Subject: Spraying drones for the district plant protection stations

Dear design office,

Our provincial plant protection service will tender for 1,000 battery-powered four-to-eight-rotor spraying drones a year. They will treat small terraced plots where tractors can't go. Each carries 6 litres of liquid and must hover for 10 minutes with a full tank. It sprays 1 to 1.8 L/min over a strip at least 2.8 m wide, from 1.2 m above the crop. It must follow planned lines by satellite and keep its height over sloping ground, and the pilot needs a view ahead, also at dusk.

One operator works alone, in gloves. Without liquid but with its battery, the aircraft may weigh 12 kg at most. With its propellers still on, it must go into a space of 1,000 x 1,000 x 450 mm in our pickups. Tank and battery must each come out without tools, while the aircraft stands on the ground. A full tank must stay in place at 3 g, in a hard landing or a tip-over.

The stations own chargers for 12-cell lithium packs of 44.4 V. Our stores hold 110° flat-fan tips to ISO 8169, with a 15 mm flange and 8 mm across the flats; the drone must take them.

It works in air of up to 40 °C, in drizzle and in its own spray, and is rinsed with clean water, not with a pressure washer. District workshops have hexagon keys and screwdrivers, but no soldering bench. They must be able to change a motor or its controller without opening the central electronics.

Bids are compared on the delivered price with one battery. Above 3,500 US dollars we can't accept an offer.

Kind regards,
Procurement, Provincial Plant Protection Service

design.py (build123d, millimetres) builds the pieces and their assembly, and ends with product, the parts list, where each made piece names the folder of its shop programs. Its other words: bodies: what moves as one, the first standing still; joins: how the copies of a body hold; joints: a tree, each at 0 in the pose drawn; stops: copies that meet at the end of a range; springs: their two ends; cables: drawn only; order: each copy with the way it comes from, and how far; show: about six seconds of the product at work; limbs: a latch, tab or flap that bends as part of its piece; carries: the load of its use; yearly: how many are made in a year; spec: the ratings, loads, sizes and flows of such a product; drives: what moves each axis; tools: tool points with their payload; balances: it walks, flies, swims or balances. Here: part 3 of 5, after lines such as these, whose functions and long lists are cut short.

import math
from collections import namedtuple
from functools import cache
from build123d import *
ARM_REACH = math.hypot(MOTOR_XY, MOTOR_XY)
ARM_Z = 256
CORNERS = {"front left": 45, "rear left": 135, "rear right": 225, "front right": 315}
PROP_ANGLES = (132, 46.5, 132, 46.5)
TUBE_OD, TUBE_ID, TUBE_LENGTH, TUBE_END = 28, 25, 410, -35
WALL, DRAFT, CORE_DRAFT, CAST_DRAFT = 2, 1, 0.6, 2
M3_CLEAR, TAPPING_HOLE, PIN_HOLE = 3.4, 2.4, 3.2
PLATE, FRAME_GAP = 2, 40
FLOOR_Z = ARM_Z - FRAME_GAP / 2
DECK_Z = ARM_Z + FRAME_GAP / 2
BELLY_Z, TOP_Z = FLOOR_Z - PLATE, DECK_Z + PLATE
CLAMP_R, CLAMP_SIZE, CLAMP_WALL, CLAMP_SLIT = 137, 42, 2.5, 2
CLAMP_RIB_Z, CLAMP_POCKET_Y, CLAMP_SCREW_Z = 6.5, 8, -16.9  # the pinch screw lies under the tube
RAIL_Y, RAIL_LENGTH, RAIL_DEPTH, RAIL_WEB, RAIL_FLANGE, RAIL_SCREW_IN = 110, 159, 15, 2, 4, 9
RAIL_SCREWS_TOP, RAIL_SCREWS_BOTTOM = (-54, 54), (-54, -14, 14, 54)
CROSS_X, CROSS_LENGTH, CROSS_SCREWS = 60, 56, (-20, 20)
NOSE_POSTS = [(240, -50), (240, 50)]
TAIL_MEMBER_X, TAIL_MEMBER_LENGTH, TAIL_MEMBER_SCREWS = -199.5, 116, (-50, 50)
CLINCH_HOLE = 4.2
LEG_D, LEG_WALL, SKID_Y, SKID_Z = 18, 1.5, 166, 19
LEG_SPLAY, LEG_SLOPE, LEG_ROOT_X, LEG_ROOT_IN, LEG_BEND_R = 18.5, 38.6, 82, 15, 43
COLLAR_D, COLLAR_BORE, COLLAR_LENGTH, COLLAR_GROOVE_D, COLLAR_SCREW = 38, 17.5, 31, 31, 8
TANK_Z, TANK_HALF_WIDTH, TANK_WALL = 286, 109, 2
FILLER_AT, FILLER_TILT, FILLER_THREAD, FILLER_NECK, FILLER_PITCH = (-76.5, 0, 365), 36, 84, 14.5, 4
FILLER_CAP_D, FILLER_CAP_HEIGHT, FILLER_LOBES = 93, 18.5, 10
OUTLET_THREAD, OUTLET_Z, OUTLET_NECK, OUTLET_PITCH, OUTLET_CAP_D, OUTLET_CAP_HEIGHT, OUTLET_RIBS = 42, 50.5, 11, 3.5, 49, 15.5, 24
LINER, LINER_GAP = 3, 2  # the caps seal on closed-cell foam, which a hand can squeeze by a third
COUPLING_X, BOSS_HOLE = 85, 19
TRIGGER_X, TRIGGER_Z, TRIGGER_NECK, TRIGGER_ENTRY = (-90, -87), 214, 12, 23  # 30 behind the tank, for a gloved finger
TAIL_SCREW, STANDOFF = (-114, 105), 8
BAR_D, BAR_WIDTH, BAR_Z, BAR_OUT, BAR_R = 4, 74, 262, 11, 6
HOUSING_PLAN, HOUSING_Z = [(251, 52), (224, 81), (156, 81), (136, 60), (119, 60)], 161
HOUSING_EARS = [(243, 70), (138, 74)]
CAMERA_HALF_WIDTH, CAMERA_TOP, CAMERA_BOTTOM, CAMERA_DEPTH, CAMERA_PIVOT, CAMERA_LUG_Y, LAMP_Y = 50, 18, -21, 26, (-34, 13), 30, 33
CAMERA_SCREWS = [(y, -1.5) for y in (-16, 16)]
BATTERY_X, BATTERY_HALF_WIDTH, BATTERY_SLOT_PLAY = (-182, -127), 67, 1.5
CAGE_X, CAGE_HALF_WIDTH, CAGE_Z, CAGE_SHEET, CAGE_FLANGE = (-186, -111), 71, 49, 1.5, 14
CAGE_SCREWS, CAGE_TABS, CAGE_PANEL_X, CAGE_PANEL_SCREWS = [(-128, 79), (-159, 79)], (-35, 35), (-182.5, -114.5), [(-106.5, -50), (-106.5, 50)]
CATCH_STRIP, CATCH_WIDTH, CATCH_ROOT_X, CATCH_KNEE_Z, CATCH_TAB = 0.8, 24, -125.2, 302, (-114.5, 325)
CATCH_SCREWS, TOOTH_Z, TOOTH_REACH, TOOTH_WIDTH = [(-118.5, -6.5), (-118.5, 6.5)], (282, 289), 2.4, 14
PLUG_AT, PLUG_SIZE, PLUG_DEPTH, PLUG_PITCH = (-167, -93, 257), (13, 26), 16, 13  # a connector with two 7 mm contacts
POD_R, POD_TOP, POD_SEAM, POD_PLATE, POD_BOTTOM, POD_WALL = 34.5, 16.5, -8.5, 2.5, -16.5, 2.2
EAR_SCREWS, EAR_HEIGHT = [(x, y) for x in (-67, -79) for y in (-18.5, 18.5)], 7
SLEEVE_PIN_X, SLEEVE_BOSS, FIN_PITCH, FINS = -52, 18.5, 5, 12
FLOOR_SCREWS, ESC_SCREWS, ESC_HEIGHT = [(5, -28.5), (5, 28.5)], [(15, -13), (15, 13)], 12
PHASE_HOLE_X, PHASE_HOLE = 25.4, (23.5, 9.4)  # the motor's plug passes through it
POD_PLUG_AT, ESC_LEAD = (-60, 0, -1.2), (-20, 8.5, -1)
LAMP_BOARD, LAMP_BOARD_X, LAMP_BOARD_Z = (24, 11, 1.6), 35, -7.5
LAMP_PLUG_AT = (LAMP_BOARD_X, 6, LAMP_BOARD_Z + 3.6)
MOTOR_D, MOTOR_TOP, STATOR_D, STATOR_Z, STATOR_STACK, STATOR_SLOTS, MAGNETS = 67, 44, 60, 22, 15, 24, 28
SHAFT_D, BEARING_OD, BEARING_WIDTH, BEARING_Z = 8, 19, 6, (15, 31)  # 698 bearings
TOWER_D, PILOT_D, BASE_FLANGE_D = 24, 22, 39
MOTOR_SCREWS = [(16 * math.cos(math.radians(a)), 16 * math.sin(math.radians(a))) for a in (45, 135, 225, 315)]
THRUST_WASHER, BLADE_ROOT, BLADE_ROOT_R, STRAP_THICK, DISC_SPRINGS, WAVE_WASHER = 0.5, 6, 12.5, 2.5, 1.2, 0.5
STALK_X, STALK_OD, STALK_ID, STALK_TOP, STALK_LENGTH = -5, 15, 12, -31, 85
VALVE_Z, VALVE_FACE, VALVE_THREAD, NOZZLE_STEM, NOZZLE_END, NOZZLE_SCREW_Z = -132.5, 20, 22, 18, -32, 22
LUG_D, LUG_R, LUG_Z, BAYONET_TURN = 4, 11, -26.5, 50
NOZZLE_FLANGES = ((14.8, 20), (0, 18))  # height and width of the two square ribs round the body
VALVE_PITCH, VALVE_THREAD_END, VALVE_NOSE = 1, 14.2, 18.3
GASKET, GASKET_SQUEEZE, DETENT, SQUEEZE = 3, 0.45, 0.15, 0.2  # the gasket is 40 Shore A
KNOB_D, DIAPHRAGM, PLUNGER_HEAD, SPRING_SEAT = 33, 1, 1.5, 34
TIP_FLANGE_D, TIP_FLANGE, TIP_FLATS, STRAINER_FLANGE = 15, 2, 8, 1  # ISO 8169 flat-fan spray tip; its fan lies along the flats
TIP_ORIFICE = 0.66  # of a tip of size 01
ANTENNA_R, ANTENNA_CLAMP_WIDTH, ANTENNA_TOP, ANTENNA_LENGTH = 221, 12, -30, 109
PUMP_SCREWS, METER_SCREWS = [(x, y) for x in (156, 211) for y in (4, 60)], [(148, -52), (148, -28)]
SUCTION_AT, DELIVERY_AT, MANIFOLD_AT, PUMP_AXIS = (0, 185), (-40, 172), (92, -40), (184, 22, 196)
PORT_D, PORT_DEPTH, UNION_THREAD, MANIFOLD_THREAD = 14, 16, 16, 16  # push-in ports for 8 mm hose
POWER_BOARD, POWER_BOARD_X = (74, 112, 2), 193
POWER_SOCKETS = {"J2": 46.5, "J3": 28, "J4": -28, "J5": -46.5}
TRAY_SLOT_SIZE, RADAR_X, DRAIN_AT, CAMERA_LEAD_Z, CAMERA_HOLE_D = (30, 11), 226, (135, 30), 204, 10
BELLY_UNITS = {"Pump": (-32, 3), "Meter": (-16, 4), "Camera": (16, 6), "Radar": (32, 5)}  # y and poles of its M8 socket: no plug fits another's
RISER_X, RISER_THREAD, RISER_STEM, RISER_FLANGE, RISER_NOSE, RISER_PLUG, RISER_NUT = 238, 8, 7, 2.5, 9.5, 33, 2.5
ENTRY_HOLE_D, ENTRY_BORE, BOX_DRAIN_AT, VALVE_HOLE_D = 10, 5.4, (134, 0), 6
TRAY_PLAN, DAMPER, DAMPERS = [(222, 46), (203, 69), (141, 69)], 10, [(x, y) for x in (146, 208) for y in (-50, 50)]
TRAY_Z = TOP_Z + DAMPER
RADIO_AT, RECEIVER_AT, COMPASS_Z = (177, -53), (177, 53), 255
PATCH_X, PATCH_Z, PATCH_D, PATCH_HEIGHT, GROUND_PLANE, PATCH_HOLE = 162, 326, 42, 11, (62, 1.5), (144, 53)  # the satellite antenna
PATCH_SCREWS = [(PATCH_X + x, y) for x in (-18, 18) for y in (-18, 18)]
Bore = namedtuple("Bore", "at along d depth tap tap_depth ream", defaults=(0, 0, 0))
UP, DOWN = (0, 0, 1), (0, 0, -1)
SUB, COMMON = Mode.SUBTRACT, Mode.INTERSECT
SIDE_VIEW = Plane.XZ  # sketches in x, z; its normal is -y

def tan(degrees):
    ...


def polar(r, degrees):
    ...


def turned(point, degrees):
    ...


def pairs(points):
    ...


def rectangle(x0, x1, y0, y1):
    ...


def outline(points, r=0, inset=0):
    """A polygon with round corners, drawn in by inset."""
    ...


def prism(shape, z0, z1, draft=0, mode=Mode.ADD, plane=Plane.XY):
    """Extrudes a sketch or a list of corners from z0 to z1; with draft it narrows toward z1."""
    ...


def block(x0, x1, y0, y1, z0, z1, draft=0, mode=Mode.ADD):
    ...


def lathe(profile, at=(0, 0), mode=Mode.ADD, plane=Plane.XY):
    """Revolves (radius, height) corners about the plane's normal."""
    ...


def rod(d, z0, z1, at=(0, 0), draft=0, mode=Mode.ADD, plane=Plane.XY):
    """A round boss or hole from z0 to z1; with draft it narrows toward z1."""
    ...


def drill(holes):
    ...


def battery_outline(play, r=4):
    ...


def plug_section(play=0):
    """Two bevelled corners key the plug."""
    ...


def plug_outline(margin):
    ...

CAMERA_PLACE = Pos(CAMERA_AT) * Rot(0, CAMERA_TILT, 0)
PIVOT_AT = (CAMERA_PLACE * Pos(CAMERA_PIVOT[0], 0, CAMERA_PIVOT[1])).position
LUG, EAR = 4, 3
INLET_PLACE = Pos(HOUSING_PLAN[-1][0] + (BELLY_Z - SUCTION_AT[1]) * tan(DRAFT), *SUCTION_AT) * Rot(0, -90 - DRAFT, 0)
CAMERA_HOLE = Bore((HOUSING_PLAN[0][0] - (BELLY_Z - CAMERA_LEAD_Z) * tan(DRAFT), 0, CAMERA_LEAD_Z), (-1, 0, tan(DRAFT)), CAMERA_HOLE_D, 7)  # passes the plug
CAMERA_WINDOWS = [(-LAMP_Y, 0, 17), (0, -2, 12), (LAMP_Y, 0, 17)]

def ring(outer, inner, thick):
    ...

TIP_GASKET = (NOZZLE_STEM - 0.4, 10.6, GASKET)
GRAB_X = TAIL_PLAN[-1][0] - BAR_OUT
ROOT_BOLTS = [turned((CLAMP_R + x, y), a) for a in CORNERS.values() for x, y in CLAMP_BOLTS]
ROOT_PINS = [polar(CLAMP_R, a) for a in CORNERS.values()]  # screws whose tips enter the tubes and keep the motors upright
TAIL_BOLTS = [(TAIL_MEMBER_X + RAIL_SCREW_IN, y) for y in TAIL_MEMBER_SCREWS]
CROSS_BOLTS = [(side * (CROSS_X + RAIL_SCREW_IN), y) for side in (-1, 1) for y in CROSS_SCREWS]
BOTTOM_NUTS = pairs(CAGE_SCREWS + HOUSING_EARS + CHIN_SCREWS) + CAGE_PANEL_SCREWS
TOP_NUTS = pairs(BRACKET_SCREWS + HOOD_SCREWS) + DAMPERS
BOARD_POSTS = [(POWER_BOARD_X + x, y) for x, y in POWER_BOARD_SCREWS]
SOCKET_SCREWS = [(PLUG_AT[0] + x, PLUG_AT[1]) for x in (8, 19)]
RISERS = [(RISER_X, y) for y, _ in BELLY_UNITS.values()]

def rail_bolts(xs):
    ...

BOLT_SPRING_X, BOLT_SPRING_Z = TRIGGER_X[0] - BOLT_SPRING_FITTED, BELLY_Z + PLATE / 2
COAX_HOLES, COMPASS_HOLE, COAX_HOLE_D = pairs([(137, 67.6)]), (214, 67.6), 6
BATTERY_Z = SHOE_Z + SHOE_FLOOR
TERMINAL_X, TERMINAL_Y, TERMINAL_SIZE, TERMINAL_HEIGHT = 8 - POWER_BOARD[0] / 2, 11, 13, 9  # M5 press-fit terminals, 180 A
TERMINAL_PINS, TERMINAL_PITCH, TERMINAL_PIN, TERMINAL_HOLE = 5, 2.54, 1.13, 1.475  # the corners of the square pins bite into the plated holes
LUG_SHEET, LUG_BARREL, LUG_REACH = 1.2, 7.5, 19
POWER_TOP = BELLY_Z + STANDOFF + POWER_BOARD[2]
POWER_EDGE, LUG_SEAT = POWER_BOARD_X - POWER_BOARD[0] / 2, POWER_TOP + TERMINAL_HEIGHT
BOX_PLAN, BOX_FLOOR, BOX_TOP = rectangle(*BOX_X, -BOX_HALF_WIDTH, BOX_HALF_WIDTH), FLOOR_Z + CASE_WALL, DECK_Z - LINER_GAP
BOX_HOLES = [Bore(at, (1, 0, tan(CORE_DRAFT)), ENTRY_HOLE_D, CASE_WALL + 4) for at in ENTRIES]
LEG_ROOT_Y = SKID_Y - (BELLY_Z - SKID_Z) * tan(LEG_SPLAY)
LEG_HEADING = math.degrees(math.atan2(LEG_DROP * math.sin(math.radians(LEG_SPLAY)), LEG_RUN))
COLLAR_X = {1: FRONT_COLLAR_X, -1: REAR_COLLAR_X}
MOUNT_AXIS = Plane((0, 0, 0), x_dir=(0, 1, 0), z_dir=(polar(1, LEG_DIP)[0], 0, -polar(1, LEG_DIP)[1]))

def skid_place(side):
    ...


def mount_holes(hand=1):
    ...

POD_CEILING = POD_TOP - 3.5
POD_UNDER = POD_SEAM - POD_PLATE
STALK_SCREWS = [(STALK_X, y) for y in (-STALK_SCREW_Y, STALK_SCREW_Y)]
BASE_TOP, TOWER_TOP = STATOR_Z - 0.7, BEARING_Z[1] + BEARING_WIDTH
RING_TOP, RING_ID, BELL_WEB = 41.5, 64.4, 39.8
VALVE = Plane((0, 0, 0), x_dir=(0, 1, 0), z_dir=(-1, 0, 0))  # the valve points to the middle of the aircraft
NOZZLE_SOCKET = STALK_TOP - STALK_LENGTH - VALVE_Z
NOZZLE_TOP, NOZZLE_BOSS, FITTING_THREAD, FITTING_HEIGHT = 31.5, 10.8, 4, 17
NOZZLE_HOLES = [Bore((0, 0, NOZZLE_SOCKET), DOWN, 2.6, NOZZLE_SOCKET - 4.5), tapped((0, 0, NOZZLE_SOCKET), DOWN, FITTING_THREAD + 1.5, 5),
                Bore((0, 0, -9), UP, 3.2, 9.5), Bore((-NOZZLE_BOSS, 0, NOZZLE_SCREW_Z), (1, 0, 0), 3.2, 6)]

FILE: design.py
def make_nozzle_body(drilled=True):
    """Liquid comes down from the hose's fitting into a ring chamber, lifts the diaphragm off its seat, and leaves by the middle bore."""
    nose = VALVE_THREAD / 2 - 0.7
    with BuildPart() as body:
        lathe([(0, NOZZLE_END), (NOZZLE_STEM / 2, NOZZLE_END), (NOZZLE_STEM / 2, -21), (7.8, -20.5), (7.8, -12), (5.2, -8), (5.2, 11), (7, 13.8),
               (9.4, 14), (9.4, NOZZLE_TOP), (0, NOZZLE_TOP)])
        for z, width in NOZZLE_FLANGES:
            with BuildPart():
                prism(rectangle(-width / 2, width / 2, z - 1, z + 1), 0, width / 2, DRAFT, plane=SIDE_VIEW)
                mirror(about=Plane.XZ)
                rod(1.3 * width, z - 1, z + 1, mode=COMMON)
        lathe([(0, -10), (7, -10), (7, 3), (VALVE_THREAD / 2, 7.5), (VALVE_THREAD / 2, VALVE_NOSE - 0.5), (nose, VALVE_NOSE), (nose, VALVE_FACE),
               (0, VALVE_FACE)], plane=VALVE)
        for side in (-1, 1):  # lugs of the bayonet cap
            rod(LUG_D, side * 8, side * LUG_R, (0, LUG_Z), plane=Plane.YZ)
        rod(7, 5, NOZZLE_BOSS, (0, -NOZZLE_SCREW_Z), plane=VALVE)
        lathe([(0, NOZZLE_SOCKET), (STALK_OD / 2 + 0.05, NOZZLE_SOCKET), (STALK_OD / 2 + 0.2, NOZZLE_TOP), (0, NOZZLE_TOP)], mode=SUB)
        rod(2.5, NOZZLE_SOCKET, 8.5, draft=0.5, mode=SUB)
        lathe([(3.9, 4.2), (5.3, 4.2), (8.2, 8), (8.4, VALVE_FACE), (3.7, VALVE_FACE)], mode=SUB, plane=VALVE)
        rod(2.8, 10, -1, (0, -5.6), 0.5, SUB, VALVE)
        rod(4, VALVE_FACE, -1.5, draft=0.5, mode=SUB, plane=VALVE)
        lathe([(0, NOZZLE_END), (5.5, NOZZLE_END), (5.3, -13), (1.6, -9), (1.5, -3), (0, -3)], mode=SUB)
        rod(TIP_FLANGE_D + 0.2, NOZZLE_END, NOZZLE_END + STRAINER_FLANGE, mode=SUB)  # the strainer lies flush, so one gasket seals body and tip
        rod(9, -10, -4.5, draft=2, mode=SUB, plane=VALVE)
        if drilled:
            drill(NOZZLE_HOLES)
    return body.part


KNOB_RIM, KNOB_SKIRT, KNOB_TAPPED = 12, 3, 7.4


def make_valve_knob(tapped=True):
    r, seat = VALVE_THREAD / 2, VALVE_FACE + DIAPHRAGM * (1 - SQUEEZE)
    core = r - VALVE_PITCH / 2
    with BuildPart() as knob:
        lathe([(core + 0.06, KNOB_RIM + KNOB_SKIRT), (r + 0.3, KNOB_RIM + KNOB_SKIRT), (r + 0.4, KNOB_RIM), (r + 3, KNOB_RIM), (r + 2.8, 24.5),
               (r + 1, 26), (7.2, 26.5), (6.9, SPRING_SEAT + 2), (1.5, SPRING_SEAT + 2),
               (1.5, SPRING_SEAT), (4.3, SPRING_SEAT), (4.5, 24), (7.4, 24), (7.5, seat), (core, seat)])
        rib = block(r + 2, KNOB_D / 2, -1.6, 1.6, KNOB_RIM, 25.5, DRAFT, Mode.PRIVATE)
        with PolarLocations(0, 8):
            add(rib)
        if tapped:
            rod(VALVE_THREAD, KNOB_RIM, KNOB_RIM + KNOB_TAPPED, mode=SUB)
    return knob.part


def make_valve_plunger():
    with BuildPart() as plunger:
        lathe([(0, 0), (6.5, 0), (6.5, PLUNGER_HEAD), (2, PLUNGER_HEAD), (1.8, 8), (0, 8)])
    return plunger.part


DIAPHRAGM_DISC = (VALVE_THREAD - 1.4, 0, DIAPHRAGM)
SPRING_OD, SPRING_WIRE, SPRING_FITTED, SPRING_FREE = 7, 0.7, SPRING_SEAT - VALVE_FACE - DIAPHRAGM - PLUNGER_HEAD, 16


def make_diaphragm():
    return ring(*DIAPHRAGM_DISC)


def make_valve_spring():
    return ring(SPRING_OD, SPRING_OD - 2 * SPRING_WIRE, SPRING_FITTED)


def make_tip_gasket():
    return ring(*TIP_GASKET)


TIP_SEAT = NOZZLE_END - GASKET + GASKET_SQUEEZE - TIP_FLANGE
CAP_TOP, CAP_END = -21.5, -42.5


def bayonet_window():
    """One of the cap's two windows; a ramp on its upper edge squeezes the gasket, and the lug drops in behind it. Open to the outside."""
    top, low = LUG_Z + LUG_D / 2, LUG_Z - LUG_D / 2 - 0.7
    with BuildPart() as window:
        prism([(-2.2, low), (10.2, low), (10.2, top + GASKET_SQUEEZE), (5.8, top + GASKET_SQUEEZE), (2.1, top - DETENT), (0.9, top), (-2.2, top)], 2, 16,
              plane=Plane.YZ)
    return window.part


def make_nozzle_cap():
    """One cap for all four nozzles. The slot in its mouth keys the tip's flats, so the fan lies along the wings, square to the arm.

    The 110 degree fans then cross in pairs and cover 3.2 m from 1.2 m over the crop.
    """
    r, mouth = NOZZLE_STEM / 2, TIP_SEAT - 2.2
    with BuildPart() as cap:
        lathe([(r + 0.25, CAP_TOP), (13, CAP_TOP), (12.6, TIP_SEAT + 1), (9.8, TIP_SEAT - 1.5), (9.5, CAP_END), (6.1, CAP_END), (6.2, TIP_SEAT),
               (7.6, TIP_SEAT), (7.65, TIP_SEAT + TIP_FLANGE), (r + 0.1, TIP_SEAT + TIP_FLANGE)])
        cheek = block(TIP_FLATS / 2 + 0.1, 7, -5.5, 5.5, CAP_END, mouth, CORE_DRAFT, Mode.PRIVATE)
        with PolarLocations(0, 2):
            add(cheek)
        wing = block(-1.5, 1.5, 9.4, 15.5, CAP_TOP, CAP_END, DRAFT, Mode.PRIVATE)
        groove = prism([turned(corner, BAYONET_TURN) for corner in rectangle(7, LUG_R + 0.5, -2.3, 2.3)], CAP_TOP, LUG_Z - LUG_D / 2 - 0.7, DRAFT,
                       Mode.PRIVATE)
        window = bayonet_window()
        with PolarLocations(0, 2):
            add(wing)
            add([groove, window], mode=SUB)
    return cap.part


PINCH_Y, PINCH_HEIGHT, ANTENNA_NUT_Z, ANTENNA_STUD = 20.5, 5, ANTENNA_TOP + 4, 8
ANTENNA_HOLES = [Bore((0, PINCH_Y, PINCH_HEIGHT), DOWN, M3_CLEAR, 13), Bore((0, 0, ANTENNA_TOP), UP, 6.2, 9.5), Bore((0, 0, ANTENNA_TOP), UP, 3, 19)]


def make_antenna_clamp(drilled=True):
    half = ANTENNA_CLAMP_WIDTH / 2
    with BuildPart() as clamp:
        rod(TUBE_OD + 5.4, 0, half, draft=0.6, plane=Plane.YZ)
        prism(outline(rectangle(13, PINCH_Y + 4.5, -PINCH_HEIGHT, PINCH_HEIGHT), 1), 0, half, 0.6, plane=Plane.YZ)
        prism(outline(rectangle(-8.5, 8.5, ANTENNA_TOP, -12), 2), 0, half, 0.6, plane=Plane.YZ)
        prism(outline(rectangle(-5.25, 5.25, ANTENNA_NUT_Z - 0.06, -17), 0.2), half, 0, 0.6, SUB, Plane.YZ)  # holds the antenna's nut
        prism(rectangle(10, 30, -1.1, 1.1), half, 0, 0.6, SUB, Plane.YZ)
        mirror(about=Plane.YZ)
        rod(TUBE_OD, -half, half, mode=SUB, plane=Plane.YZ)
        if drilled:
            drill(ANTENNA_HOLES)
    return clamp.part


# ---------------------------------------------------------------- Bought parts
def hexagon(across_flats):
    return [polar(across_flats / math.sqrt(3), 60 * k) for k in range(6)]


@cache
def screw(kind, d, length):
    head = {("ISO4762", 3): [(2.75, 0), (2.75, 2.7), (2.5, 3), (0, 3)],
            ("ISO7380", 3): [(2.85, 0), (2.85, 0.25), (2.4, 0.95), (1.3, 1.65), (0, 1.65)],
            ("ISO7380", 4): [(3.8, 0), (3.8, 0.33), (3.2, 1.25), (1.7, 2.2), (0, 2.2)],
            ("ISO7380", 5): [(4.75, 0), (4.75, 0.4), (4.3, 1.1), (1.9, 2.75), (0, 2.75)],
            ("TAPPING", 2.9): [(2.75, 0), (2.75, 1.4), (1.8, 2.4), (0, 2.4)]}[kind, d]
    tip = (0.3, 2.3) if kind == "TAPPING" else (0.39 * d, 0.12 * d)
    with BuildPart() as part:
        lathe([(0, -length), (tip[0], -length), (d / 2, tip[1] - length), (d / 2, 0), *head])
        prism(hexagon(2.5 if kind == "ISO4762" else {4: 2.5, 5: 3}.get(d, 2)), head[-1][1] * 0.45, head[-1][1], mode=SUB)
    return part.part


def nut(d, across_flats, height, collar=0):
    with BuildPart() as part:
        prism(hexagon(across_flats), 0, height)
        if collar:
            lathe([(0, height), (2.6, height), (2.2, height + collar), (0, height + collar)])
        rod(d, 0, height + collar, mode=SUB)
    return part.part


def turned_part(profile):
    with BuildPart() as part:
        lathe(profile)
    return part.part


def make_press_nut():
    return turned_part([(1.5, -0.9), (CLINCH_HOLE / 2, -0.9), (CLINCH_HOLE / 2, 0), (3.15, 0), (3.15, 1.5), (1.5, 1.5)])


def make_damper():
    return turned_part([(0, -4.5), (1.5, -4.5), (1.5, 0), (4, 0), (4, 2), (3.2, DAMPER / 2), (4, DAMPER - 2), (4, DAMPER), (1.5, DAMPER),
                        (1.5, DAMPER - 5), (0, DAMPER - 5)])


PIVOT_THREAD = 8


def make_pivot_bolt():
    """Seats on the pin's end, and so gives the disc springs a set travel."""
    with BuildPart() as bolt:
        lathe([(0, -PIVOT_THREAD), (2, -PIVOT_THREAD), (2.5, 0.5 - PIVOT_THREAD), (2.5, 0), (6.5, 0), (6.5, 1.2), (5.8, 1.8), (0, 1.8)])
        prism(hexagon(3), -0.4, 2, mode=SUB)
    return bolt.part


def make_arm_tube():
    with BuildPart() as tube:
        rod(TUBE_OD, TUBE_END - 0.2 - TUBE_LENGTH, TUBE_END - 0.2, plane=Plane.YZ)
        rod(TUBE_ID, TUBE_END - 1 - TUBE_LENGTH, TUBE_END, mode=SUB, plane=Plane.YZ)
        for x in (SLEEVE_PIN_X, CLAMP_R - ARM_REACH):
            rod(PIN_HOLE, 0, TUBE_OD, (x, 0), mode=SUB)
        rod(3, -TUBE_OD, 0, (ANTENNA_R - ARM_REACH, 0), mode=SUB)  # a drain, and on the rear arms the way of the antenna's lead
    return tube.part


def make_stator():
    r, top = STATOR_D / 2, STATOR_Z + STATOR_STACK
    with BuildPart() as stator:
        with BuildSketch(Plane.XY.offset(STATOR_Z)):
            Circle(r)
            Circle(TOWER_D / 2 + 0.02, mode=SUB)
            with PolarLocations(r, STATOR_SLOTS):
                Rectangle(5, 1.8, mode=SUB)
        extrude(amount=STATOR_STACK)
        lathe([(20.5, STATOR_Z - 1.2), (21.5, STATOR_Z - 2.2), (26, STATOR_Z - 2.2), (27, STATOR_Z - 1.2), (27, top + 1.2), (26, top + 2.2),
               (21.5, top + 2.2), (20.5, top + 1.2)])  # windings
    return stator.part


def make_magnet_ring():
    """Air comes in under the skirt, passes the windings and is flung out of the slots in the lower groove."""
    with BuildPart() as rotor:
        lathe(rectangle(RING_ID / 2 + 0.02, MOTOR_D / 2, POD_TOP + 0.8, RING_TOP))
        for z0, z1 in ((37.5, 39), (40.5, RING_TOP)):
            lathe(rectangle(MOTOR_D / 2 - 0.5, MOTOR_D, z0, z1), mode=SUB)
        with BuildSketch(Plane.XY.offset(37.5)), PolarLocations(MOTOR_D / 2, MAGNETS // 2):
            Rectangle(6, 10)
        extrude(amount=1.5, mode=SUB)
        with BuildSketch(Plane.XY.offset(STATOR_Z)):
            with PolarLocations(STATOR_D / 2 + 1.45, MAGNETS):
                Rectangle(2.1, 5.4)
        extrude(amount=STATOR_STACK)
    return rotor.part


ESC_TOP = POD_SEAM + ESC_HEIGHT
PHASE_PLUG_X, PHASE_PLUG_Y, PHASE_Z = (-14, -1, 7), -8.5, ESC_TOP + 2  # the plug's back, the socket's mouth and its floor
PHASE_BODY, PHASE_PITCH, PHASE_SHELL = (20.4, 8.2), 6, 0.9  # MR60


def phase_section(inset, keyed=False):
    """One bevelled corner keys the three poles."""
    y, z, a, b = PHASE_PLUG_Y, PHASE_Z, PHASE_BODY[0] / 2, PHASE_BODY[1] / 2
    corner = [(y - a + 3, z + b), (y - a, z + b - 3)] if keyed else [(y - a, z + b)]
    return outline([(y - a, z - b), (y + a, z - b), (y + a, z + b), *corner], 2 - inset, inset)


def make_speed_controller():
    _, mouth, floor = PHASE_PLUG_X
    with BuildPart() as esc:
        prism(outline(rectangle(ESC_LEAD[0], 27, -19, 19), 9), POD_SEAM, ESC_TOP)
        block(-21, 0, -4.5, 4.5, POD_SEAM, ESC_TOP, mode=SUB)
        prism(phase_section(-0.4), -21, mouth, mode=SUB, plane=Plane.YZ)
        prism(phase_section(0), mouth, floor + 4.5, plane=Plane.YZ)
        prism(phase_section(PHASE_SHELL, keyed=True), mouth, floor, mode=SUB, plane=Plane.YZ)
        for at in ESC_SCREWS:
            rod(M3_CLEAR, POD_SEAM, ESC_TOP, at, mode=SUB)
    return esc.part


def make_phase_plug():
    back, mouth, floor = PHASE_PLUG_X
    with BuildPart() as plug:
        prism(phase_section(0), back, mouth, plane=Plane.YZ)
        prism(phase_section(PHASE_SHELL - 0.02, keyed=True), mouth, floor - 0.2, plane=Plane.YZ)
    return plug.part


def make_lamp_plug():
    """The lamp board's socket and its lead's plug are drawn as one."""
    with BuildPart() as plug:
        block(-4.8, 0, -3, 3, -1.8, 1.8)
    return plug.part


def make_spray_tip():
    with BuildPart() as tip:
        lathe([(TIP_ORIFICE / 2, -8.5), (TIP_ORIFICE / 2, -10), (4.6, -10), (5, -6), (5.9, -5.5), (6, 0), (TIP_FLANGE_D / 2, 0),
               (TIP_FLANGE_D / 2, TIP_FLANGE), (3, TIP_FLANGE), (2, -6)])
        prism([(-0.9, -10), (0.9, -10), (0, -8.4)], -6, 6, mode=SUB, plane=SIDE_VIEW)
        for side in (-1, 1):
            block(side * TIP_FLATS / 2, side * TIP_FLANGE_D, -7, 7, -10, -2, mode=SUB)
    return tip.part


def make_strainer():
    """Its mesh is left open."""
    return turned_part([(3.6, 0), (TIP_FLANGE_D / 2, 0), (TIP_FLANGE_D / 2, STRAINER_FLANGE), (4.4, STRAINER_FLANGE), (4.2, 18), (3.4, 18)])


def make_nozzle_fitting():
    """Round, with a hexagon socket in its bore, so that it lies inside the stalk; the hose is pushed in before the nozzle goes on."""
    return turned_part([(1.25, -FITTING_THREAD), (2.5, -FITTING_THREAD), (2.5, 0), (5, 0), (5, FITTING_HEIGHT - 2.5), (3.8, FITTING_HEIGHT - 2.5),
                        (3.8, FITTING_HEIGHT - 1), (4.8, FITTING_HEIGHT - 1), (4.8, FITTING_HEIGHT), (3, FITTING_HEIGHT), (3, 3), (1.25, 3)])


def make_antenna():
    return turned_part([(0, ANTENNA_STUD), (3, ANTENNA_STUD), (3, 0), (6, 0), (6, -14), (5.2, -17), (4, 2 - ANTENNA_LENGTH), (2.6, -ANTENNA_LENGTH),
                        (0, -ANTENNA_LENGTH)])


BATTERY_TOP, BATTERY_HANDLE, BATTERY_LEAD = 298, 342, (-168, -58, 309)


def make_battery():
    """1.8 litres, which hold 12 cells of 13 Ah: 320 Wh a litre."""
    (x0, x1), y = BATTERY_X, BATTERY_HALF_WIDTH
    with BuildPart() as battery:
        prism(battery_outline(0), BATTERY_Z, BATTERY_TOP - 8)
        chamfer(battery.faces().sort_by(Axis.Z)[0].edges(), 3)
        prism([(x1, TOOTH_Z[0]), (x1 + TOOTH_REACH, TOOTH_Z[1] - 1), (x1 + TOOTH_REACH, TOOTH_Z[1]), (x1, TOOTH_Z[1])], -TOOTH_WIDTH / 2,
              TOOTH_WIDTH / 2, plane=SIDE_VIEW)  # for the catch
        prism([(-y, BATTERY_TOP - 8), (y, BATTERY_TOP - 8), (49, BATTERY_TOP), (-49, BATTERY_TOP)], x0 + 0.5, x1 - 0.5, plane=Plane.YZ)
        prism(outline([(-y + 1, 285), (y - 1, 285), (y - 4, 308), (48, BATTERY_HANDLE), (-48, BATTERY_HANDLE), (-y + 4, 308)], 4), x1 - 22, x1 - 0.2,
              plane=Plane.YZ)
        prism(outline([(-52, BATTERY_TOP + 2), (52, BATTERY_TOP + 2), (41, BATTERY_HANDLE - 11), (-41, BATTERY_HANDLE - 11)], 5), x1 - 23, x1,
              mode=SUB, plane=Plane.YZ)
        rod(11, BATTERY_HANDLE, BATTERY_HANDLE + 1, (x1 - 11, 12))  # button and lamps of the charge display
        for k in range(4):
            rod(3, BATTERY_HANDLE - 0.6, BATTERY_HANDLE, (x1 - 11, -3 - 8 * k), mode=SUB)
        block(BATTERY_LEAD[0], BATTERY_LEAD[0] + 9, BATTERY_LEAD[1] - 7, BATTERY_LEAD[1] + 7, BATTERY_TOP - 8, BATTERY_LEAD[2] + 4)
        for side in (-1, 1):  # a sunk panel and a seam in each side of the case
            block(x0 + 7, x1 - 7, side * y - 0.8, side * y + 0.8, 155, 270, mode=SUB)
            block(x0 + 4, x1 - 4, side * y - 0.5, side * y + 0.5, 151, 152, mode=SUB)
    return battery.part


SOCKET_X = (PLUG_AT[0] + 3, PLUG_AT[0] + 24)


def make_battery_socket():
    _, y, z = PLUG_AT
    wide, high = PLUG_SIZE
    with BuildPart() as socket:
        prism(outline(rectangle(*SOCKET_X, y - wide / 2 - 2, y + wide / 2 + 2), 2), FLOOR_Z, z + high / 2 + 2)
        prism(plug_section(0.1), SOCKET_X[0], SOCKET_X[0] + PLUG_DEPTH, mode=SUB, plane=Plane.YZ)
        for at in SOCKET_SCREWS:
            rod(3, FLOOR_Z, FLOOR_Z + 7, at, mode=SUB)
    return socket.part


def make_battery_plug():
    x = PLUG_AT[0]
    with BuildPart() as plug:
        prism(plug_section(), x - 5, SOCKET_X[0] + PLUG_DEPTH, plane=Plane.YZ)
        prism(plug_outline(1.5), x - 5, x - 17, plane=Plane.YZ)
        prism(plug_outline(1.5), x - 17, x - 23, 15, plane=Plane.YZ)
    return plug.part


PLUG_REACH, SOCKET_REACH, PLUG_HEIGHT = 18, 14, 8.4


def make_main_terminal():
    half = TERMINAL_SIZE / 2
    with BuildPart() as terminal:
        block(-half, half, -half, half, 0, TERMINAL_HEIGHT)
        rod(5, 1, TERMINAL_HEIGHT, mode=SUB)
        with BuildSketch(), GridLocations(TERMINAL_PITCH, TERMINAL_PITCH, TERMINAL_PINS, TERMINAL_PINS):
            Rectangle(TERMINAL_PIN, TERMINAL_PIN)
        extrude(amount=-3.5)
    return terminal.part


def make_ring_lug():
    with BuildPart() as lug:
        rod(10, 0, LUG_SHEET)
        block(-10, 0, -3.5, 3.5, 0, LUG_SHEET)
        rod(LUG_BARREL, -8, -LUG_REACH, (0, LUG_BARREL / 2 + 0.1), plane=Plane.YZ)
        rod(5.3, 0, LUG_SHEET, mode=SUB)
    return lug.part


def make_arm_plug(width=16):
    """x = 0 is the board's edge. The socket and its lead's plug are drawn as one."""
    with BuildPart() as plug:
        prism(outline(rectangle(-width / 2, width / 2, 0, PLUG_HEIGHT), 1.5), -4, SOCKET_REACH, plane=Plane.YZ)
        prism(outline(rectangle(-width / 2, width / 2, 0, PLUG_HEIGHT), 2, 0.4), -4, -PLUG_REACH, plane=Plane.YZ)
    return plug.part


def make_belly_socket():
    """M8 panel socket to IEC 61076-2-104; an O-ring in its flange seals it to the bottom plate. Its contacts are left out."""
    with BuildPart() as socket:
        rod(RISER_THREAD, -RISER_NOSE, RISER_STEM)
        prism(hexagon(11), -RISER_FLANGE, 0)
    return socket.part


def make_belly_plug():
    r, mouth = RISER_THREAD / 2, -RISER_FLANGE - 1
    return turned_part([(0, -RISER_NOSE), (r, -RISER_NOSE), (r, mouth), (4.8, mouth), (4.8, -13), (4.3, -13.5), (4.3, -25), (2.8, -RISER_PLUG),
                        (0, -RISER_PLUG)])


def module(length, width, height, r=3):
    with BuildPart() as case:
        with BuildSketch():
            RectangleRounded(length, width, r)
        extrude(amount=height)
        chamfer(case.faces().sort_by(Axis.Z)[-1].edges(), 1)
    return case.part


def make_satellite_antenna():
    (plane_d, sheet), r = GROUND_PLANE, PATCH_D / 2
    with BuildPart() as antenna:
        lathe([(0, 0), (plane_d / 2, 0), (plane_d / 2, sheet), (r, sheet), (r, PATCH_HEIGHT - 3), (r - 3, PATCH_HEIGHT), (0, PATCH_HEIGHT)])
        for x, y in PATCH_SCREWS:
            rod(3.2, 0, sheet, (x - PATCH_X, y), mode=SUB)
    return antenna.part


PUMP_FLOOR, PUMP_INLET_X, PUMP_OUTLET_X, METER_PORTS = HOUSING_Z + WALL, 145, 190, (126, 170)
PUMP = Plane(PUMP_AXIS, x_dir=(1, 0, 0), z_dir=(0, 1, 0))


def make_pump():
    """Its inlet looks aft at the union; its outlet is an elbow that looks aft at the flow meter. The bypass valve stands on its head."""
    y, elbow_x = PUMP_AXIS[1], PUMP_OUTLET_X + PORT_DEPTH - PORT_D / 2 + 2
    with BuildPart() as pump:
        prism(outline(rectangle(151, 216, y - 24, y + 44), 5), PUMP_FLOOR, PUMP_FLOOR + 6)
        prism(outline(rectangle(160, 208, PUMP_FLOOR + 2, 221), 7), 50 - y, -8 - y, plane=SIDE_VIEW)
        lathe([(0, 8), (24, 8), (22, 24), (0, 24)], plane=PUMP)
        prism([(PUMP_AXIS[0] + a, b - 14) for a, b in hexagon(14)], 220, 227)
        rod(8, 10, 24, mode=SUB, plane=PUMP)
        rod(PORT_D - 2, 48 - y, -DELIVERY_AT[0], (elbow_x, DELIVERY_AT[1]), plane=SIDE_VIEW)
        for x, at in ((PUMP_INLET_X, SUCTION_AT), (PUMP_OUTLET_X, DELIVERY_AT)):
            rod(PORT_D, x, x + PORT_DEPTH + 3, at, plane=Plane.YZ)
            rod(8, x, x + PORT_DEPTH, at, mode=SUB, plane=Plane.YZ)
        for at in PUMP_SCREWS:
            rod(3, PUMP_FLOOR, PUMP_FLOOR + 6, at, mode=SUB)
    return pump.part


def make_pump_rotor():
    return turned_part([(0, 10.1), (3.96, 10.1), (3.96, 24.1), (22, 24.1), (22, 48), (19, 52), (0, 52)])


def make_flow_meter():
    ((x, y0), (_, y1)), (aft, fore) = METER_SCREWS, METER_PORTS
    with BuildPart() as meter:
        prism(outline(rectangle(x - 5, x + 5, y0 - 4, y1 + 4), 2), PUMP_FLOOR, PUMP_FLOOR + 6)
        rod(19, PUMP_FLOOR + 1, PUMP_FLOOR + 22, (x, DELIVERY_AT[0]))
        rod(PORT_D, aft, fore, DELIVERY_AT, plane=Plane.YZ)
        for x0, x1, d in ((aft, aft + PORT_DEPTH, 8), (fore - PORT_DEPTH, fore, 8), (aft, fore, 5)):
            rod(d, x0, x1, DELIVERY_AT, mode=SUB, plane=Plane.YZ)
        for at in METER_SCREWS:
            rod(3, PUMP_FLOOR, PUMP_FLOOR + 6, at, mode=SUB)
    return meter.part


UNION_ENDS, UNION_NUT = (-19, 17), 4


def make_inlet_union():
    """A bulkhead union with a push-in port in each end."""
    inner, outer = UNION_ENDS
    with BuildPart() as union:
        lathe([(0, inner), (UNION_THREAD / 2, inner), (UNION_THREAD / 2, outer - 5), (5.2, outer - 3), (5.2, outer - 1), (6.2, outer - 1), (6.2, outer),
               (0, outer)])
        prism(hexagon(17), 0, 10)
        for z0, z1, d in ((inner, inner + PORT_DEPTH, 8), (outer - PORT_DEPTH, outer, 8), (inner, outer, 6)):
            rod(d, z0, z1, mode=SUB)
    return union.part


MANIFOLD_Z, MANIFOLD_REACH, MANIFOLD_PITCH, MANIFOLD_STEM = FLOOR_Z + 7, 17, 12.5, 16

def make_manifold():
    with BuildPart() as manifold:
        prism(outline(rectangle(-MANIFOLD_REACH, MANIFOLD_REACH, -13, 13), 2), 0, 2 * (MANIFOLD_Z - FLOOR_Z))
        rod(MANIFOLD_THREAD, -MANIFOLD_STEM, 0)
        rod(8, -MANIFOLD_STEM, MANIFOLD_Z - FLOOR_Z + 2, mode=SUB)
        for y in (-MANIFOLD_PITCH / 2, MANIFOLD_PITCH / 2):
            rod(6, -MANIFOLD_REACH, MANIFOLD_REACH, (y, MANIFOLD_Z - FLOOR_Z), mode=SUB, plane=Plane.YZ)
    return manifold.part


COUPLING_STEM, COUPLING_TOP, COUPLING_END, FUNNEL_DEPTH, FUNNEL_R = 251, 272, 212, 8, 9.3
BOSS_THREAD, BOSS_FACE, BOSS_TOP, PLUG_TOP = 14, TANK_Z - 3, TANK_Z + 8, TANK_Z + 18


def make_coupling_plug():
    """Screwed into the tank's boss on its own seal; the dip tube is pushed into its upper end."""
    with BuildPart() as plug:
        lathe([(0, COUPLING_STEM), (3.4, COUPLING_STEM), (4.95, COUPLING_STEM + 3), (4.95, COUPLING_TOP - 1), (7, COUPLING_TOP + 3), (7, BOSS_TOP),
               (6, BOSS_TOP), (6, PLUG_TOP), (0, PLUG_TOP)])
        prism(hexagon(19), BOSS_FACE - 4, BOSS_FACE)
        rod(5, COUPLING_STEM, PLUG_TOP, mode=SUB)
        rod(8, PLUG_TOP - PORT_DEPTH, PLUG_TOP, mode=SUB)
    return plug.part


def make_tank_boss():
    r, bore = BOSS_HOLE / 2, BOSS_THREAD / 2
    return turned_part([(bore, BOSS_FACE), (15, BOSS_FACE), (15, TANK_Z), (r, TANK_Z), (r, BOSS_TOP - 1), (r - 1, BOSS_TOP), (bore, BOSS_TOP)])


def make_coupling_socket():
    """Its funnel catches the plug from 5.9 off centre."""
    throat = COUPLING_TOP - FUNNEL_DEPTH
    return turned_part([(4, COUPLING_END), (5.4, COUPLING_END), (5.4, BELLY_Z - 9), (6, BELLY_Z - 9), (6, FLOOR_Z), (8.5, FLOOR_Z), (8.5, throat),
                        (FUNNEL_R + 0.5, COUPLING_TOP), (FUNNEL_R, COUPLING_TOP), (5, throat), (5, COUPLING_STEM - 1), (2.5, COUPLING_STEM - 1),
                        (2.5, COUPLING_END + PORT_DEPTH), (4, COUPLING_END + PORT_DEPTH)])


ELBOW_D, ELBOW_WALL, ELBOW_R = 8, 1, 16
ELBOW_CORNERS = [tuple((INLET_PLACE * Pos(0, 0, UNION_ENDS[1] - PORT_DEPTH)).position),
                 (COUPLING_X, SUCTION_AT[0], SUCTION_AT[1] - (INLET_PLACE.position.X - COUPLING_X) * tan(DRAFT)),
                 (COUPLING_X, SUCTION_AT[0], COUPLING_END + PORT_DEPTH)]


def make_suction_elbow():
    """A hose would kink between the coupling and the union. Their ports stand square to each other, so the tube can leave neither."""
    with BuildPart() as elbow:
        with BuildLine():
            path = FilletPolyline(*ELBOW_CORNERS, radius=ELBOW_R)
        with BuildSketch(Plane(path @ 0, z_dir=path % 0)):
            Circle(ELBOW_D / 2)
            Circle(ELBOW_D / 2 - ELBOW_WALL, mode=SUB)
        sweep()
    return elbow.part


def duckbill(wall):
    """A one-way valve that snaps into a hole; its lips open away from its flange."""
    under, neck = -wall, VALVE_HOLE_D / 2 + 0.3
    return turned_part([(0, under - 4), (1, under - 4), (4, under - 0.6), (4, under), (neck, under), (neck, 0), (6, 0), (5.5, 1.2), (1.2, 1.2),
                        (1.2, under), (0, under - 3)])


def make_breather():
    """Its lips open inward as the tank empties."""
    return duckbill(FILLER_CAP_HEIGHT + 0.8 - FILLER_NECK - LINER_GAP)


STRAINER_Z, STRAINER_HEIGHT = OUTLET_Z + 1, 20


def make_suction_strainer():
    """Weights the dip tube down in the outlet's neck, where it is cleaned with the cap off. Its mesh is left open."""
    return turned_part([(11, 0), (13, 0), (13, 12), (4, 14), (4, STRAINER_HEIGHT), (2.5, STRAINER_HEIGHT), (2.5, 12.5), (11, 10.5)])


def grommet(hole, bore, wall=PLATE, lip=1.2):
    r = hole / 2
    return turned_part([(bore / 2, -1.2), (r + lip - 0.4, -1.2), (r + lip, 0), (r, 0), (r, wall), (r + lip, wall), (r + lip - 0.4, wall + 1.2),
                        (bore / 2, wall + 1.2)])


def slot_grommet(length, width, wall=PLATE, lip=1.2, lining=1.5):
    with BuildPart() as edging:
        for grow, z0, z1, mode in ((0, 0, wall, Mode.ADD), (lip, -1.2, 0, Mode.ADD), (lip, wall, wall + 1.2, Mode.ADD), (-lining, -1.2, wall + 1.2, SUB)):
            with BuildSketch(Plane.XY.offset(z0)):
                SlotOverall(length + 2 * grow, width + 2 * grow, rotation=90)
            extrude(amount=z1 - z0, mode=mode)
    return edging.part


def make_tube_bush():
    r, bore = TUBE_ID / 2 + 0.3, TUBE_ID / 2 - 0.9
    return turned_part([(bore, -5), (r - 0.5, -5), (r, -4), (r, 0), (TUBE_OD / 2 - 0.3, 0), (TUBE_OD / 2 - 0.3, 1), (bore + 0.6, 1), (bore, 0.4)])


def make_spot_lamp():
    return turned_part([(0, -1), (6.5, -0.6), (6.5, 0.3), (8.5, 0.3), (8.5, -WALL), (10, -WALL), (10, -16), (0, -16)])


def make_camera():
    with BuildPart() as camera:
        lathe([(0, -0.2), (4, -0.8), (4.5, 0.3), (6, 0.3), (6, -WALL), (8, -WALL), (8, -6), (0, -6)])
        block(-9.5, 9.5, -9.5, 9.5, -18, -6)
    return camera.part


# ---------------------------------------------------------------- Where each copy stands, in the order of assembly
# Black screws and nuts are blackened stainless. Every screw in tapped metal and every plain nut is set with thread locker,
places, joins, steps = {}, [], []
bodies = {"frame": []}


def put(piece, *where, body=None):
    """Places copies of a piece and gives their names."""
    first = len(places.setdefault(piece, []))
    places[piece] += where
    names = [f"{piece}-{first + k + 1}" for k in range(len(where))]
    if body:
        bodies.setdefault(body, []).extend(names)
    return names


def facing(at, way, frame=Pos()):
    return frame * Plane(at, z_dir=way).location


def on(points, z, way=UP, frame=Pos()):
    return [facing((*at, z), way, frame) for at in points]


def step(copies, way=None, travel=30, frame=Pos()):
    if way is None:
        return {"put": copies}
    return {"put": copies, "from": list((frame * Pos(way)).position - frame.position), "travel": travel}


def fasten(piece, where, travel=20, body=None):
    """Screws, nuts and washers that come in along their own axis."""
    return step(put(piece, *where, body=body), UP, travel, where[0])


def group(name, own_steps, way=None, travel=30, frame=Pos()):
    return [{"group": name, "steps": own_steps}, step(["@" + name], way, travel, frame)]


def join(kind, copies, *others):
    joins.extend([copy, other, kind] for copy in copies for other in others)


AHEAD, ASTERN = (1, 0, 0), (-1, 0, 0)
PODS = [Rot(0, 0, angle) * Pos(ARM_REACH, 0, ARM_Z) for angle in CORNERS.values()]
ROTORS = [Pos(pod.position) * Rot(0, 0, angle) for pod, angle in zip(PODS, PROP_ANGLES)]
CLAMPS = [pod * Pos(CLAMP_R - ARM_REACH, 0) * Rot(0, 0, 180 * (k % 2)) for k, pod in enumerate(PODS)]  # each pinch screw looks out past the rail
SPIN = (-1, 1, -1, 1)


def motor_steps(k, name):
    pod, rotor, turning = PODS[k], ROTORS[k], f"{name} rotor"
    base, stator = put("Motor base", pod), put("Stator", pod)
    bell, shaft, magnets = (put(piece, rotor, body=turning) for piece in ("Motor bell", "Motor shaft", "Magnet ring"))
    own = [step(base)]
    for z, way in zip(BEARING_Z, (DOWN, UP)):
        outer, inner = put("Bearing outer ring", pod * Pos(0, 0, z)), put("Bearing inner ring", pod * Pos(0, 0, z), body=turning)
        own.append(step(outer + inner, way, 15))
        join("press", outer, *base)
        join("glue", outer, *base)
    join("glue", stator, *base)
    join("glue", magnets, *bell)
    join("press", shaft, *bell)
    own += [step(stator, UP), fasten("Preload washer", [rotor * Pos(0, 0, TOWER_TOP)], body=turning)]
    own += group(f"{name} bell", [step(bell), step(shaft, UP, 40), step(magnets, DOWN)], UP, 40)
    own += [fasten("Shaft washer", on([(0, 0)], BEARING_Z[0], DOWN, rotor), body=turning),
            fasten("Button screw M4x8", on([(0, 0)], BEARING_Z[0] - 1, DOWN, rotor), body=turning)]
    return own


def nozzle_steps(k):
    at = PODS[k] * Pos(STALK_X, 0, VALVE_Z)
    valve = at * VALVE.location
    own = [step(put("Nozzle body", at))]
    for piece, out in (("Diaphragm", VALVE_FACE), ("Valve plunger", VALVE_FACE + DIAPHRAGM), ("Valve spring", SPRING_SEAT - SPRING_FITTED),
                       ("Valve knob", 0)):
        own.append(step(put(piece, valve * Pos(0, 0, out)), UP, 30, valve))
    own.append(step(put("Strainer", at * Pos(0, 0, NOZZLE_END)), DOWN))
    cap = put("Nozzle cap", at)
    join("snap", cap, *own[0]["put"])  # a bayonet with a detent
    cap_steps = [step(cap), step(put("Spray tip", at * Pos(0, 0, TIP_SEAT)), UP),
                 step(put("Tip gasket", at * Pos(0, 0, TIP_SEAT + TIP_FLANGE)), UP)]
    own += group(f"cap {k + 1}", cap_steps, DOWN)
    own[-1]["turn"] = {"at": list(at.position), "axis": list(UP), "angle": -BAYONET_TURN}
    return [*own, fasten("Nozzle fitting", [at * Pos(0, 0, NOZZLE_SOCKET)], 25)]


def floor_steps(k, name):
    pod = PODS[k]
    floor, lens = put("Pod floor", pod), put("Green lens" if name.startswith("front") else "Red lens", pod)
    lamp = put("Lamp board", pod * Plane((LAMP_BOARD_X, 0, LAMP_BOARD_Z), x_dir=(0, 1, 0), z_dir=AHEAD).location)
    mount, stalk = put("Stalk mount", pod * Pos(STALK_X, 0)), put("Stalk", pod * Pos(STALK_X, 0, STALK_TOP))
    join("glue", lens, *floor, *lamp)
    lamp_plug = put("Lamp plug", pod * Pos(*LAMP_PLUG_AT))
    join("solder", lamp_plug, *lamp)
    join("glue", stalk, *mount)
    esc, plug = put("Speed controller", pod), put("Phase plug", pod)
    join("press", plug, *esc)
    return [step(floor), step(esc, UP), fasten("Button screw M3x18", on(ESC_SCREWS, ESC_TOP, UP, pod)), step(plug, ASTERN, 10, pod),
            *group(f"{name} lamp", [step(lens), *group(f"{name} lamp board", [step(lamp), step(lamp_plug, ASTERN, 10, pod)], ASTERN, 10, pod)], UP),
            step(mount, DOWN), fasten("Button screw M3x20", on(STALK_SCREWS, STALK_TOP, DOWN, pod), 25), step(stalk, DOWN, 50),
            *group(f"{name} nozzle", nozzle_steps(k), DOWN),
            fasten("Button screw M3x5", [facing((STALK_X - NOZZLE_BOSS, 0, VALVE_Z + NOZZLE_SCREW_Z), ASTERN, pod)])]


def arm_steps(k, name):
    """The tube slides over its lead and hose into the clamp, and leaves that way: the lead's plug passes through it."""
    pod, root = PODS[k], CLAMPS[k]
    tube, housing = put("Arm tube", pod), put("Motor pod", pod)
    join("clamp", tube, *housing, f"Pod floor-{k + 1}", f"Arm clamp-{k + 1}")
    bush = fasten("Tube bush", [facing((TUBE_END - 0.2 - TUBE_LENGTH, 0, 0), ASTERN, pod)], 10)
    join("press", bush["put"], *tube)
    on_tube = [step(tube), bush]
    if name.startswith("rear"):
        at = Rot(0, 0, CORNERS[name]) * Pos(ANTENNA_R, 0, ARM_Z) * Rot(0, 0, 180 * name.endswith("left"))
        clamp = put("Antenna clamp", at)
        join("clamp", clamp, *tube)
        on_tube += [step(clamp, ASTERN, 130, pod), fasten("Cap screw M3x16", on([(0, PINCH_Y)], PINCH_HEIGHT, UP, at)),
                    fasten("Lock nut M3", on([(0, PINCH_Y)], -PINCH_HEIGHT, DOWN, at)),
                    step(put("Nut M6", at * Pos(0, 0, ANTENNA_NUT_Z)), AHEAD, 15, at), step(put("Antenna", at * Pos(0, 0, ANTENNA_TOP)), DOWN)]
    own = [*group(f"{name} tube", on_tube, AHEAD, 70, pod), fasten("Cap screw M3x10", on([ROOT_PINS[k]], TOP_Z)),
           fasten("Clamp screw", [facing((0, CLAMP_POCKET_Y, CLAMP_SCREW_Z), (0, 1, 0), root)], 30),
           step(put("Pod plug", pod * Pos(POD_PLUG_AT)), AHEAD, 50, pod)]
    own += group(f"{name} pod", [step(housing), fasten("Phase grommet", [pod * Pos(PHASE_HOLE_X, 0, POD_CEILING)], 10),
                                 *group(f"{name} motor", motor_steps(k, name), UP),
                                 fasten("Cap screw M3x8", on(MOTOR_SCREWS, POD_CEILING, DOWN, pod))], UP, 40)
    own += group(f"{name} floor", floor_steps(k, name), DOWN, 40)
    return [*own, fasten("Cap screw M3x14", on(EAR_SCREWS, -EAR_HEIGHT, DOWN, pod)), fasten("Cap screw M3x8", on(FLOOR_SCREWS, POD_UNDER, DOWN, pod)),
            fasten("Button screw M3x6", on([(SLEEVE_PIN_X, 0)], SLEEVE_BOSS, UP, pod))]


def gear_steps(side):
    skid = skid_place(side)
    own = [step(put("Skid tube", skid))]
    for end, piece in ((1, "Front leg"), (-1, "Rear leg")):
        x, hand = COLLAR_X[end], end * side
        mount = Rot(0, 0, 90 - 90 * end) * Pos(LEG_ROOT_X, hand * LEG_ROOT_Y, BELLY_Z) * Rot(0, 0, hand * LEG_HEADING)
        pin, collar = mount_holes(hand)[-1], put("Skid collar", skid * Pos(x, 0, 0))
        own += [step(put("Skid joiner", skid * Plane((x, 0, 0), x_dir=(0, 0, -end), z_dir=(end, 0, 0)).location), (end, 0, 0), 40),
                step(collar, (end, 0, 0), 45), step(put(piece, skid), (end, 0, 0), 45),
                fasten("Button screw M3x6", [facing((x + dx, LEG_D / 2, 0), (0, 1, 0), skid) for dx in (-COLLAR_SCREW, COLLAR_SCREW)]),
                step(put("Leg mount A" if hand > 0 else "Leg mount B", mount), -MOUNT_AXIS.z_dir, 35, mount),
                fasten("Button screw M3x5", [facing(pin.at, -Vector(pin.along), mount)])]
    return own


def plate_steps(piece, z, nuts, nut_way, posts):
    plate = put(piece, Pos(0, 0, z))
    own = [step(plate)]
    if nuts:
        own.append(fasten("Press nut M3", on(nuts, z + PLATE * (nut_way == UP), nut_way)))
    own.append(step(put("Standoff M3x8", *on(posts, z)), DOWN, 12))
    join("press", [copy for s in own[1:] for copy in s["put"]], *plate)
    return own


def bonded_gasket(piece, z, carrier, way):
    """Self-adhesive foam, drawn at its free thickness."""
    gasket = put(piece, Pos(0, 0, z))
    join("glue", gasket, *carrier)
    return step(gasket, way, 10)


# The frame, from the bottom plate up
steps += plate_steps("Bottom plate", BELLY_Z, BOTTOM_NUTS, UP, BOARD_POSTS)
steps += [fasten("Press nut M3", on(CATCH_SCREWS, BELLY_Z, DOWN)), fasten("Drain valve", on([BOX_DRAIN_AT], FLOOR_Z), 10)]
join("press", steps[-2]["put"], "Bottom plate-1")
steps += [step(put(f"{unit} socket", Pos(*at, BELLY_Z)), DOWN, 15) for unit, at in zip(BELLY_UNITS, RISERS)]
steps.append(fasten("Socket nut", on(RISERS, FLOOR_Z), 10))
front_member, rear_member = put("Cross member", *[Rot(0, 0, a) * Pos(CROSS_X, 0, ARM_Z) * Rot(0, 0, 90) for a in (0, 180)])
steps += [{"put": put("Catch spring", facing((BOLT_SPRING_X, 0, BOLT_SPRING_Z), AHEAD)), "path": [[10, 0, 0], [0, 0, 20]]},
          {"put": put("Tank catch", Pos(), body="tank catch"), "path": [[TRIGGER_ENTRY, 0, 0], [0, 0, 30]]},
          {"put": [rear_member], "path": [[30, 0, 0], [0, 0, 30]]}, step([front_member], UP),
          step(put("Side rail", *[Rot(0, 0, a) * Pos(0, RAIL_Y, ARM_Z) for a in (0, 180)]), UP)]
power_box = put("Power box", Pos())
join("glue", power_box, "Bottom plate-1")
entries = step(put("Entry grommet", *[facing(hole.at, hole.along) for hole in BOX_HOLES]), ASTERN, 10)
steps += [*group("power box", [step(power_box), entries], UP), step(put("Spacer", *on(NOSE_POSTS, FLOOR_Z)), UP, 45),
          fasten("Cap screw M3x6", on(rail_bolts(RAIL_SCREWS_BOTTOM) + CROSS_BOLTS + NOSE_POSTS, BELLY_Z, DOWN))]
steps += [step(put("Battery socket", Pos()), UP), fasten("Button screw M3x8", on(SOCKET_SCREWS, BELLY_Z, DOWN))]
steps += [step(put("Battery catch", Pos()), UP), fasten("Button screw M3x6", on(CATCH_SCREWS, FLOOR_Z + CATCH_STRIP))]
steps += [step(put("Coupling socket", Pos(COUPLING_X, 0)), UP, 70), fasten("Nut M12", on([(COUPLING_X, 0)], BELLY_Z, DOWN), 30),
          step(put("Manifold", Pos(*MANIFOLD_AT, FLOOR_Z) * Rot(0, 0, 45)), UP, 60), fasten("Nut M16", on([MANIFOLD_AT], BELLY_Z, DOWN), 30)]
power_board = put("Power board", Pos(POWER_BOARD_X, 0, BELLY_Z + STANDOFF))
TERMINALS = pairs([(POWER_BOARD_X + TERMINAL_X, TERMINAL_Y)])
terminals = put("Main terminal", *[Pos(*at, POWER_TOP) for at in TERMINALS])
arm_plugs = put("Arm plug", *[Pos(POWER_EDGE, y, POWER_TOP) for y in POWER_SOCKETS.values()])
join("press", terminals, *power_board)
join("solder", arm_plugs, *power_board)
steps += [*group("power board", [step(power_board), step(terminals + arm_plugs, UP)], UP, 40), fasten("Button screw M3x6", on(BOARD_POSTS, POWER_TOP))]
steps += [step(put("Ring lug", *[Pos(*at, LUG_SEAT) for at in TERMINALS]), UP), fasten("Wave washer", on(TERMINALS, LUG_SEAT + LUG_SHEET)),
          fasten("Button screw M5x8", on(TERMINALS, LUG_SEAT + LUG_SHEET + WAVE_WASHER))]
steps.append(step(put("Arm clamp", *CLAMPS), UP))
bar_ends = [(side * BAR_WIDTH / 2, BAR_Z) for side in (-1, 1)]
bar_steps = [step(put("Grab bar", Pos(GRAB_X, 0, BAR_Z))), step(put("Nut M4", *[facing((TAIL_MEMBER_X, *at), ASTERN) for at in bar_ends]), AHEAD, 15),
             step(put("Tail member", Pos(TAIL_MEMBER_X, 0, ARM_Z) * Rot(0, 0, 90)), AHEAD, 15),
             fasten("Nut M4", [facing((TAIL_MEMBER_X + RAIL_WEB, *at), AHEAD) for at in bar_ends], 15)]
panels = put("Cage panel", Pos(CAGE_PANEL_X[1], 0), Pos(CAGE_PANEL_X[0], 0) * Rot(0, 0, 180))
shoe = put("Battery shoe", Pos())
join("glue", shoe, "Battery cage-1")
steps += [*group("cage", [step(put("Battery cage", Pos())), step(shoe, UP, 195), step(panels, UP, 195)], DOWN),
          fasten("Button screw M3x6", on(pairs(CAGE_SCREWS) + CAGE_PANEL_SCREWS, BELLY_Z - CAGE_SHEET, DOWN)),
          *group("grab bar", bar_steps, UP), fasten("Button screw M3x8", on(TAIL_BOLTS, BELLY_Z - CAGE_SHEET, DOWN))]
steps.append(bonded_gasket("Box gasket", BOX_TOP, power_box, UP))
steps += group("top plate", plate_steps("Top plate", DECK_Z, TOP_NUTS, DOWN,
                                        pairs([TAIL_SCREW])) + [fasten("Lead grommet", on([*COAX_HOLES, COMPASS_HOLE], DECK_Z), 10)], UP, 50)
steps.append(fasten("Cap screw M3x6", on(rail_bolts(RAIL_SCREWS_TOP) + CROSS_BOLTS + NOSE_POSTS + TAIL_BOLTS, TOP_Z)))

# Arms; each clamp is pinched before the frame's bolts are put in
for k, name in enumerate(CORNERS):
    steps += arm_steps(k, name)

# Landing gear; each side is bolted while it is held
for side, name in ((1, "left"), (-1, "right")):
    steps += [*group(f"{name} skid", gear_steps(side), DOWN), fasten("Cap screw M3x50", on([at for at in ROOT_BOLTS if at[1] * side > 0], TOP_Z), 55)]

# Pump housing with the camera pod
housing, radar = put("Pump housing", Pos()), put("Terrain radar", Pos(RADAR_X, 0, PUMP_FLOOR))
shell = put("Camera shell", CAMERA_PLACE, body="camera")
lenses = [CAMERA_PLACE * Plane((0, y, z), x_dir=(0, 1, 0), z_dir=AHEAD).location for y, z, _ in CAMERA_WINDOWS]
optics = put("Spot lamp", lenses[0], lenses[2], body="camera") + put("Camera", lenses[1], body="camera")
join("glue", radar, *housing)
join("glue", optics, *shell)
camera_steps = [step(shell), step(optics, ASTERN, 30, CAMERA_PLACE), step(put("Camera lid", CAMERA_PLACE, body="camera"), ASTERN, 20, CAMERA_PLACE),
                fasten("Tapping screw 2.9x9.5", [facing((-CAMERA_DEPTH - WALL, *at), ASTERN, CAMERA_PLACE) for at in CAMERA_SCREWS], body="camera")]
union, elbow = put("Inlet union", INLET_PLACE), put("Suction elbow", Pos())
housing_steps = [step(housing), fasten("Sensor grommet", [facing(CAMERA_HOLE.at, CAMERA_HOLE.along)], 10), step(radar, UP, 80),
                 step(put("Flow meter", Pos()) + put("Pump", Pos()) + put("Pump rotor", PUMP.location, body="pump rotor"), UP, 80),  # hosed together
                 fasten("Cap screw M3x8", on(PUMP_SCREWS + METER_SCREWS, HOUSING_Z, DOWN)),
                 step(union, UP, 40, INLET_PLACE),  # onto the stub of hose in the pump's inlet
                 {"put": put("Union nut", INLET_PLACE * Pos(0, 0, -WALL) * Rot(180, 0, 0)), "path": [[17.8, 0, 17.8 * tan(DRAFT)], [0, 0, 70]]},
                 step(elbow, UP, 25, INLET_PLACE), *group("camera pod", camera_steps, AHEAD)]
for side in (-1, 1):
    housing_steps += [fasten("Cap screw M3x12", [facing((PIVOT_AT.X, side * (CAMERA_LUG_Y + LUG / 2 + EAR), PIVOT_AT.Z), (0, side, 0))]),
                      fasten("Lock nut M3", [facing((PIVOT_AT.X, side * (CAMERA_LUG_Y - LUG / 2), PIVOT_AT.Z), (0, -side, 0))], 8)]
steps += [step(put(f"{unit} plug", Pos(*at, BELLY_Z)), DOWN, 15) for unit, at in zip(BELLY_UNITS, RISERS)]
steps += [*group("pump housing", housing_steps, DOWN, 50), fasten("Button screw M3x6", on(pairs(HOUSING_EARS), BELLY_Z - 2.5, DOWN))]

# Avionics on their dampers
TRAY_TOP = TRAY_Z + PLATE
radios = put("Radio", Pos(*RADIO_AT, TRAY_TOP)) + put("Satellite receiver", Pos(*RECEIVER_AT, TRAY_TOP))
join("glue", radios, "Avionics tray-1")  # on pads of foam tape that peel off for service
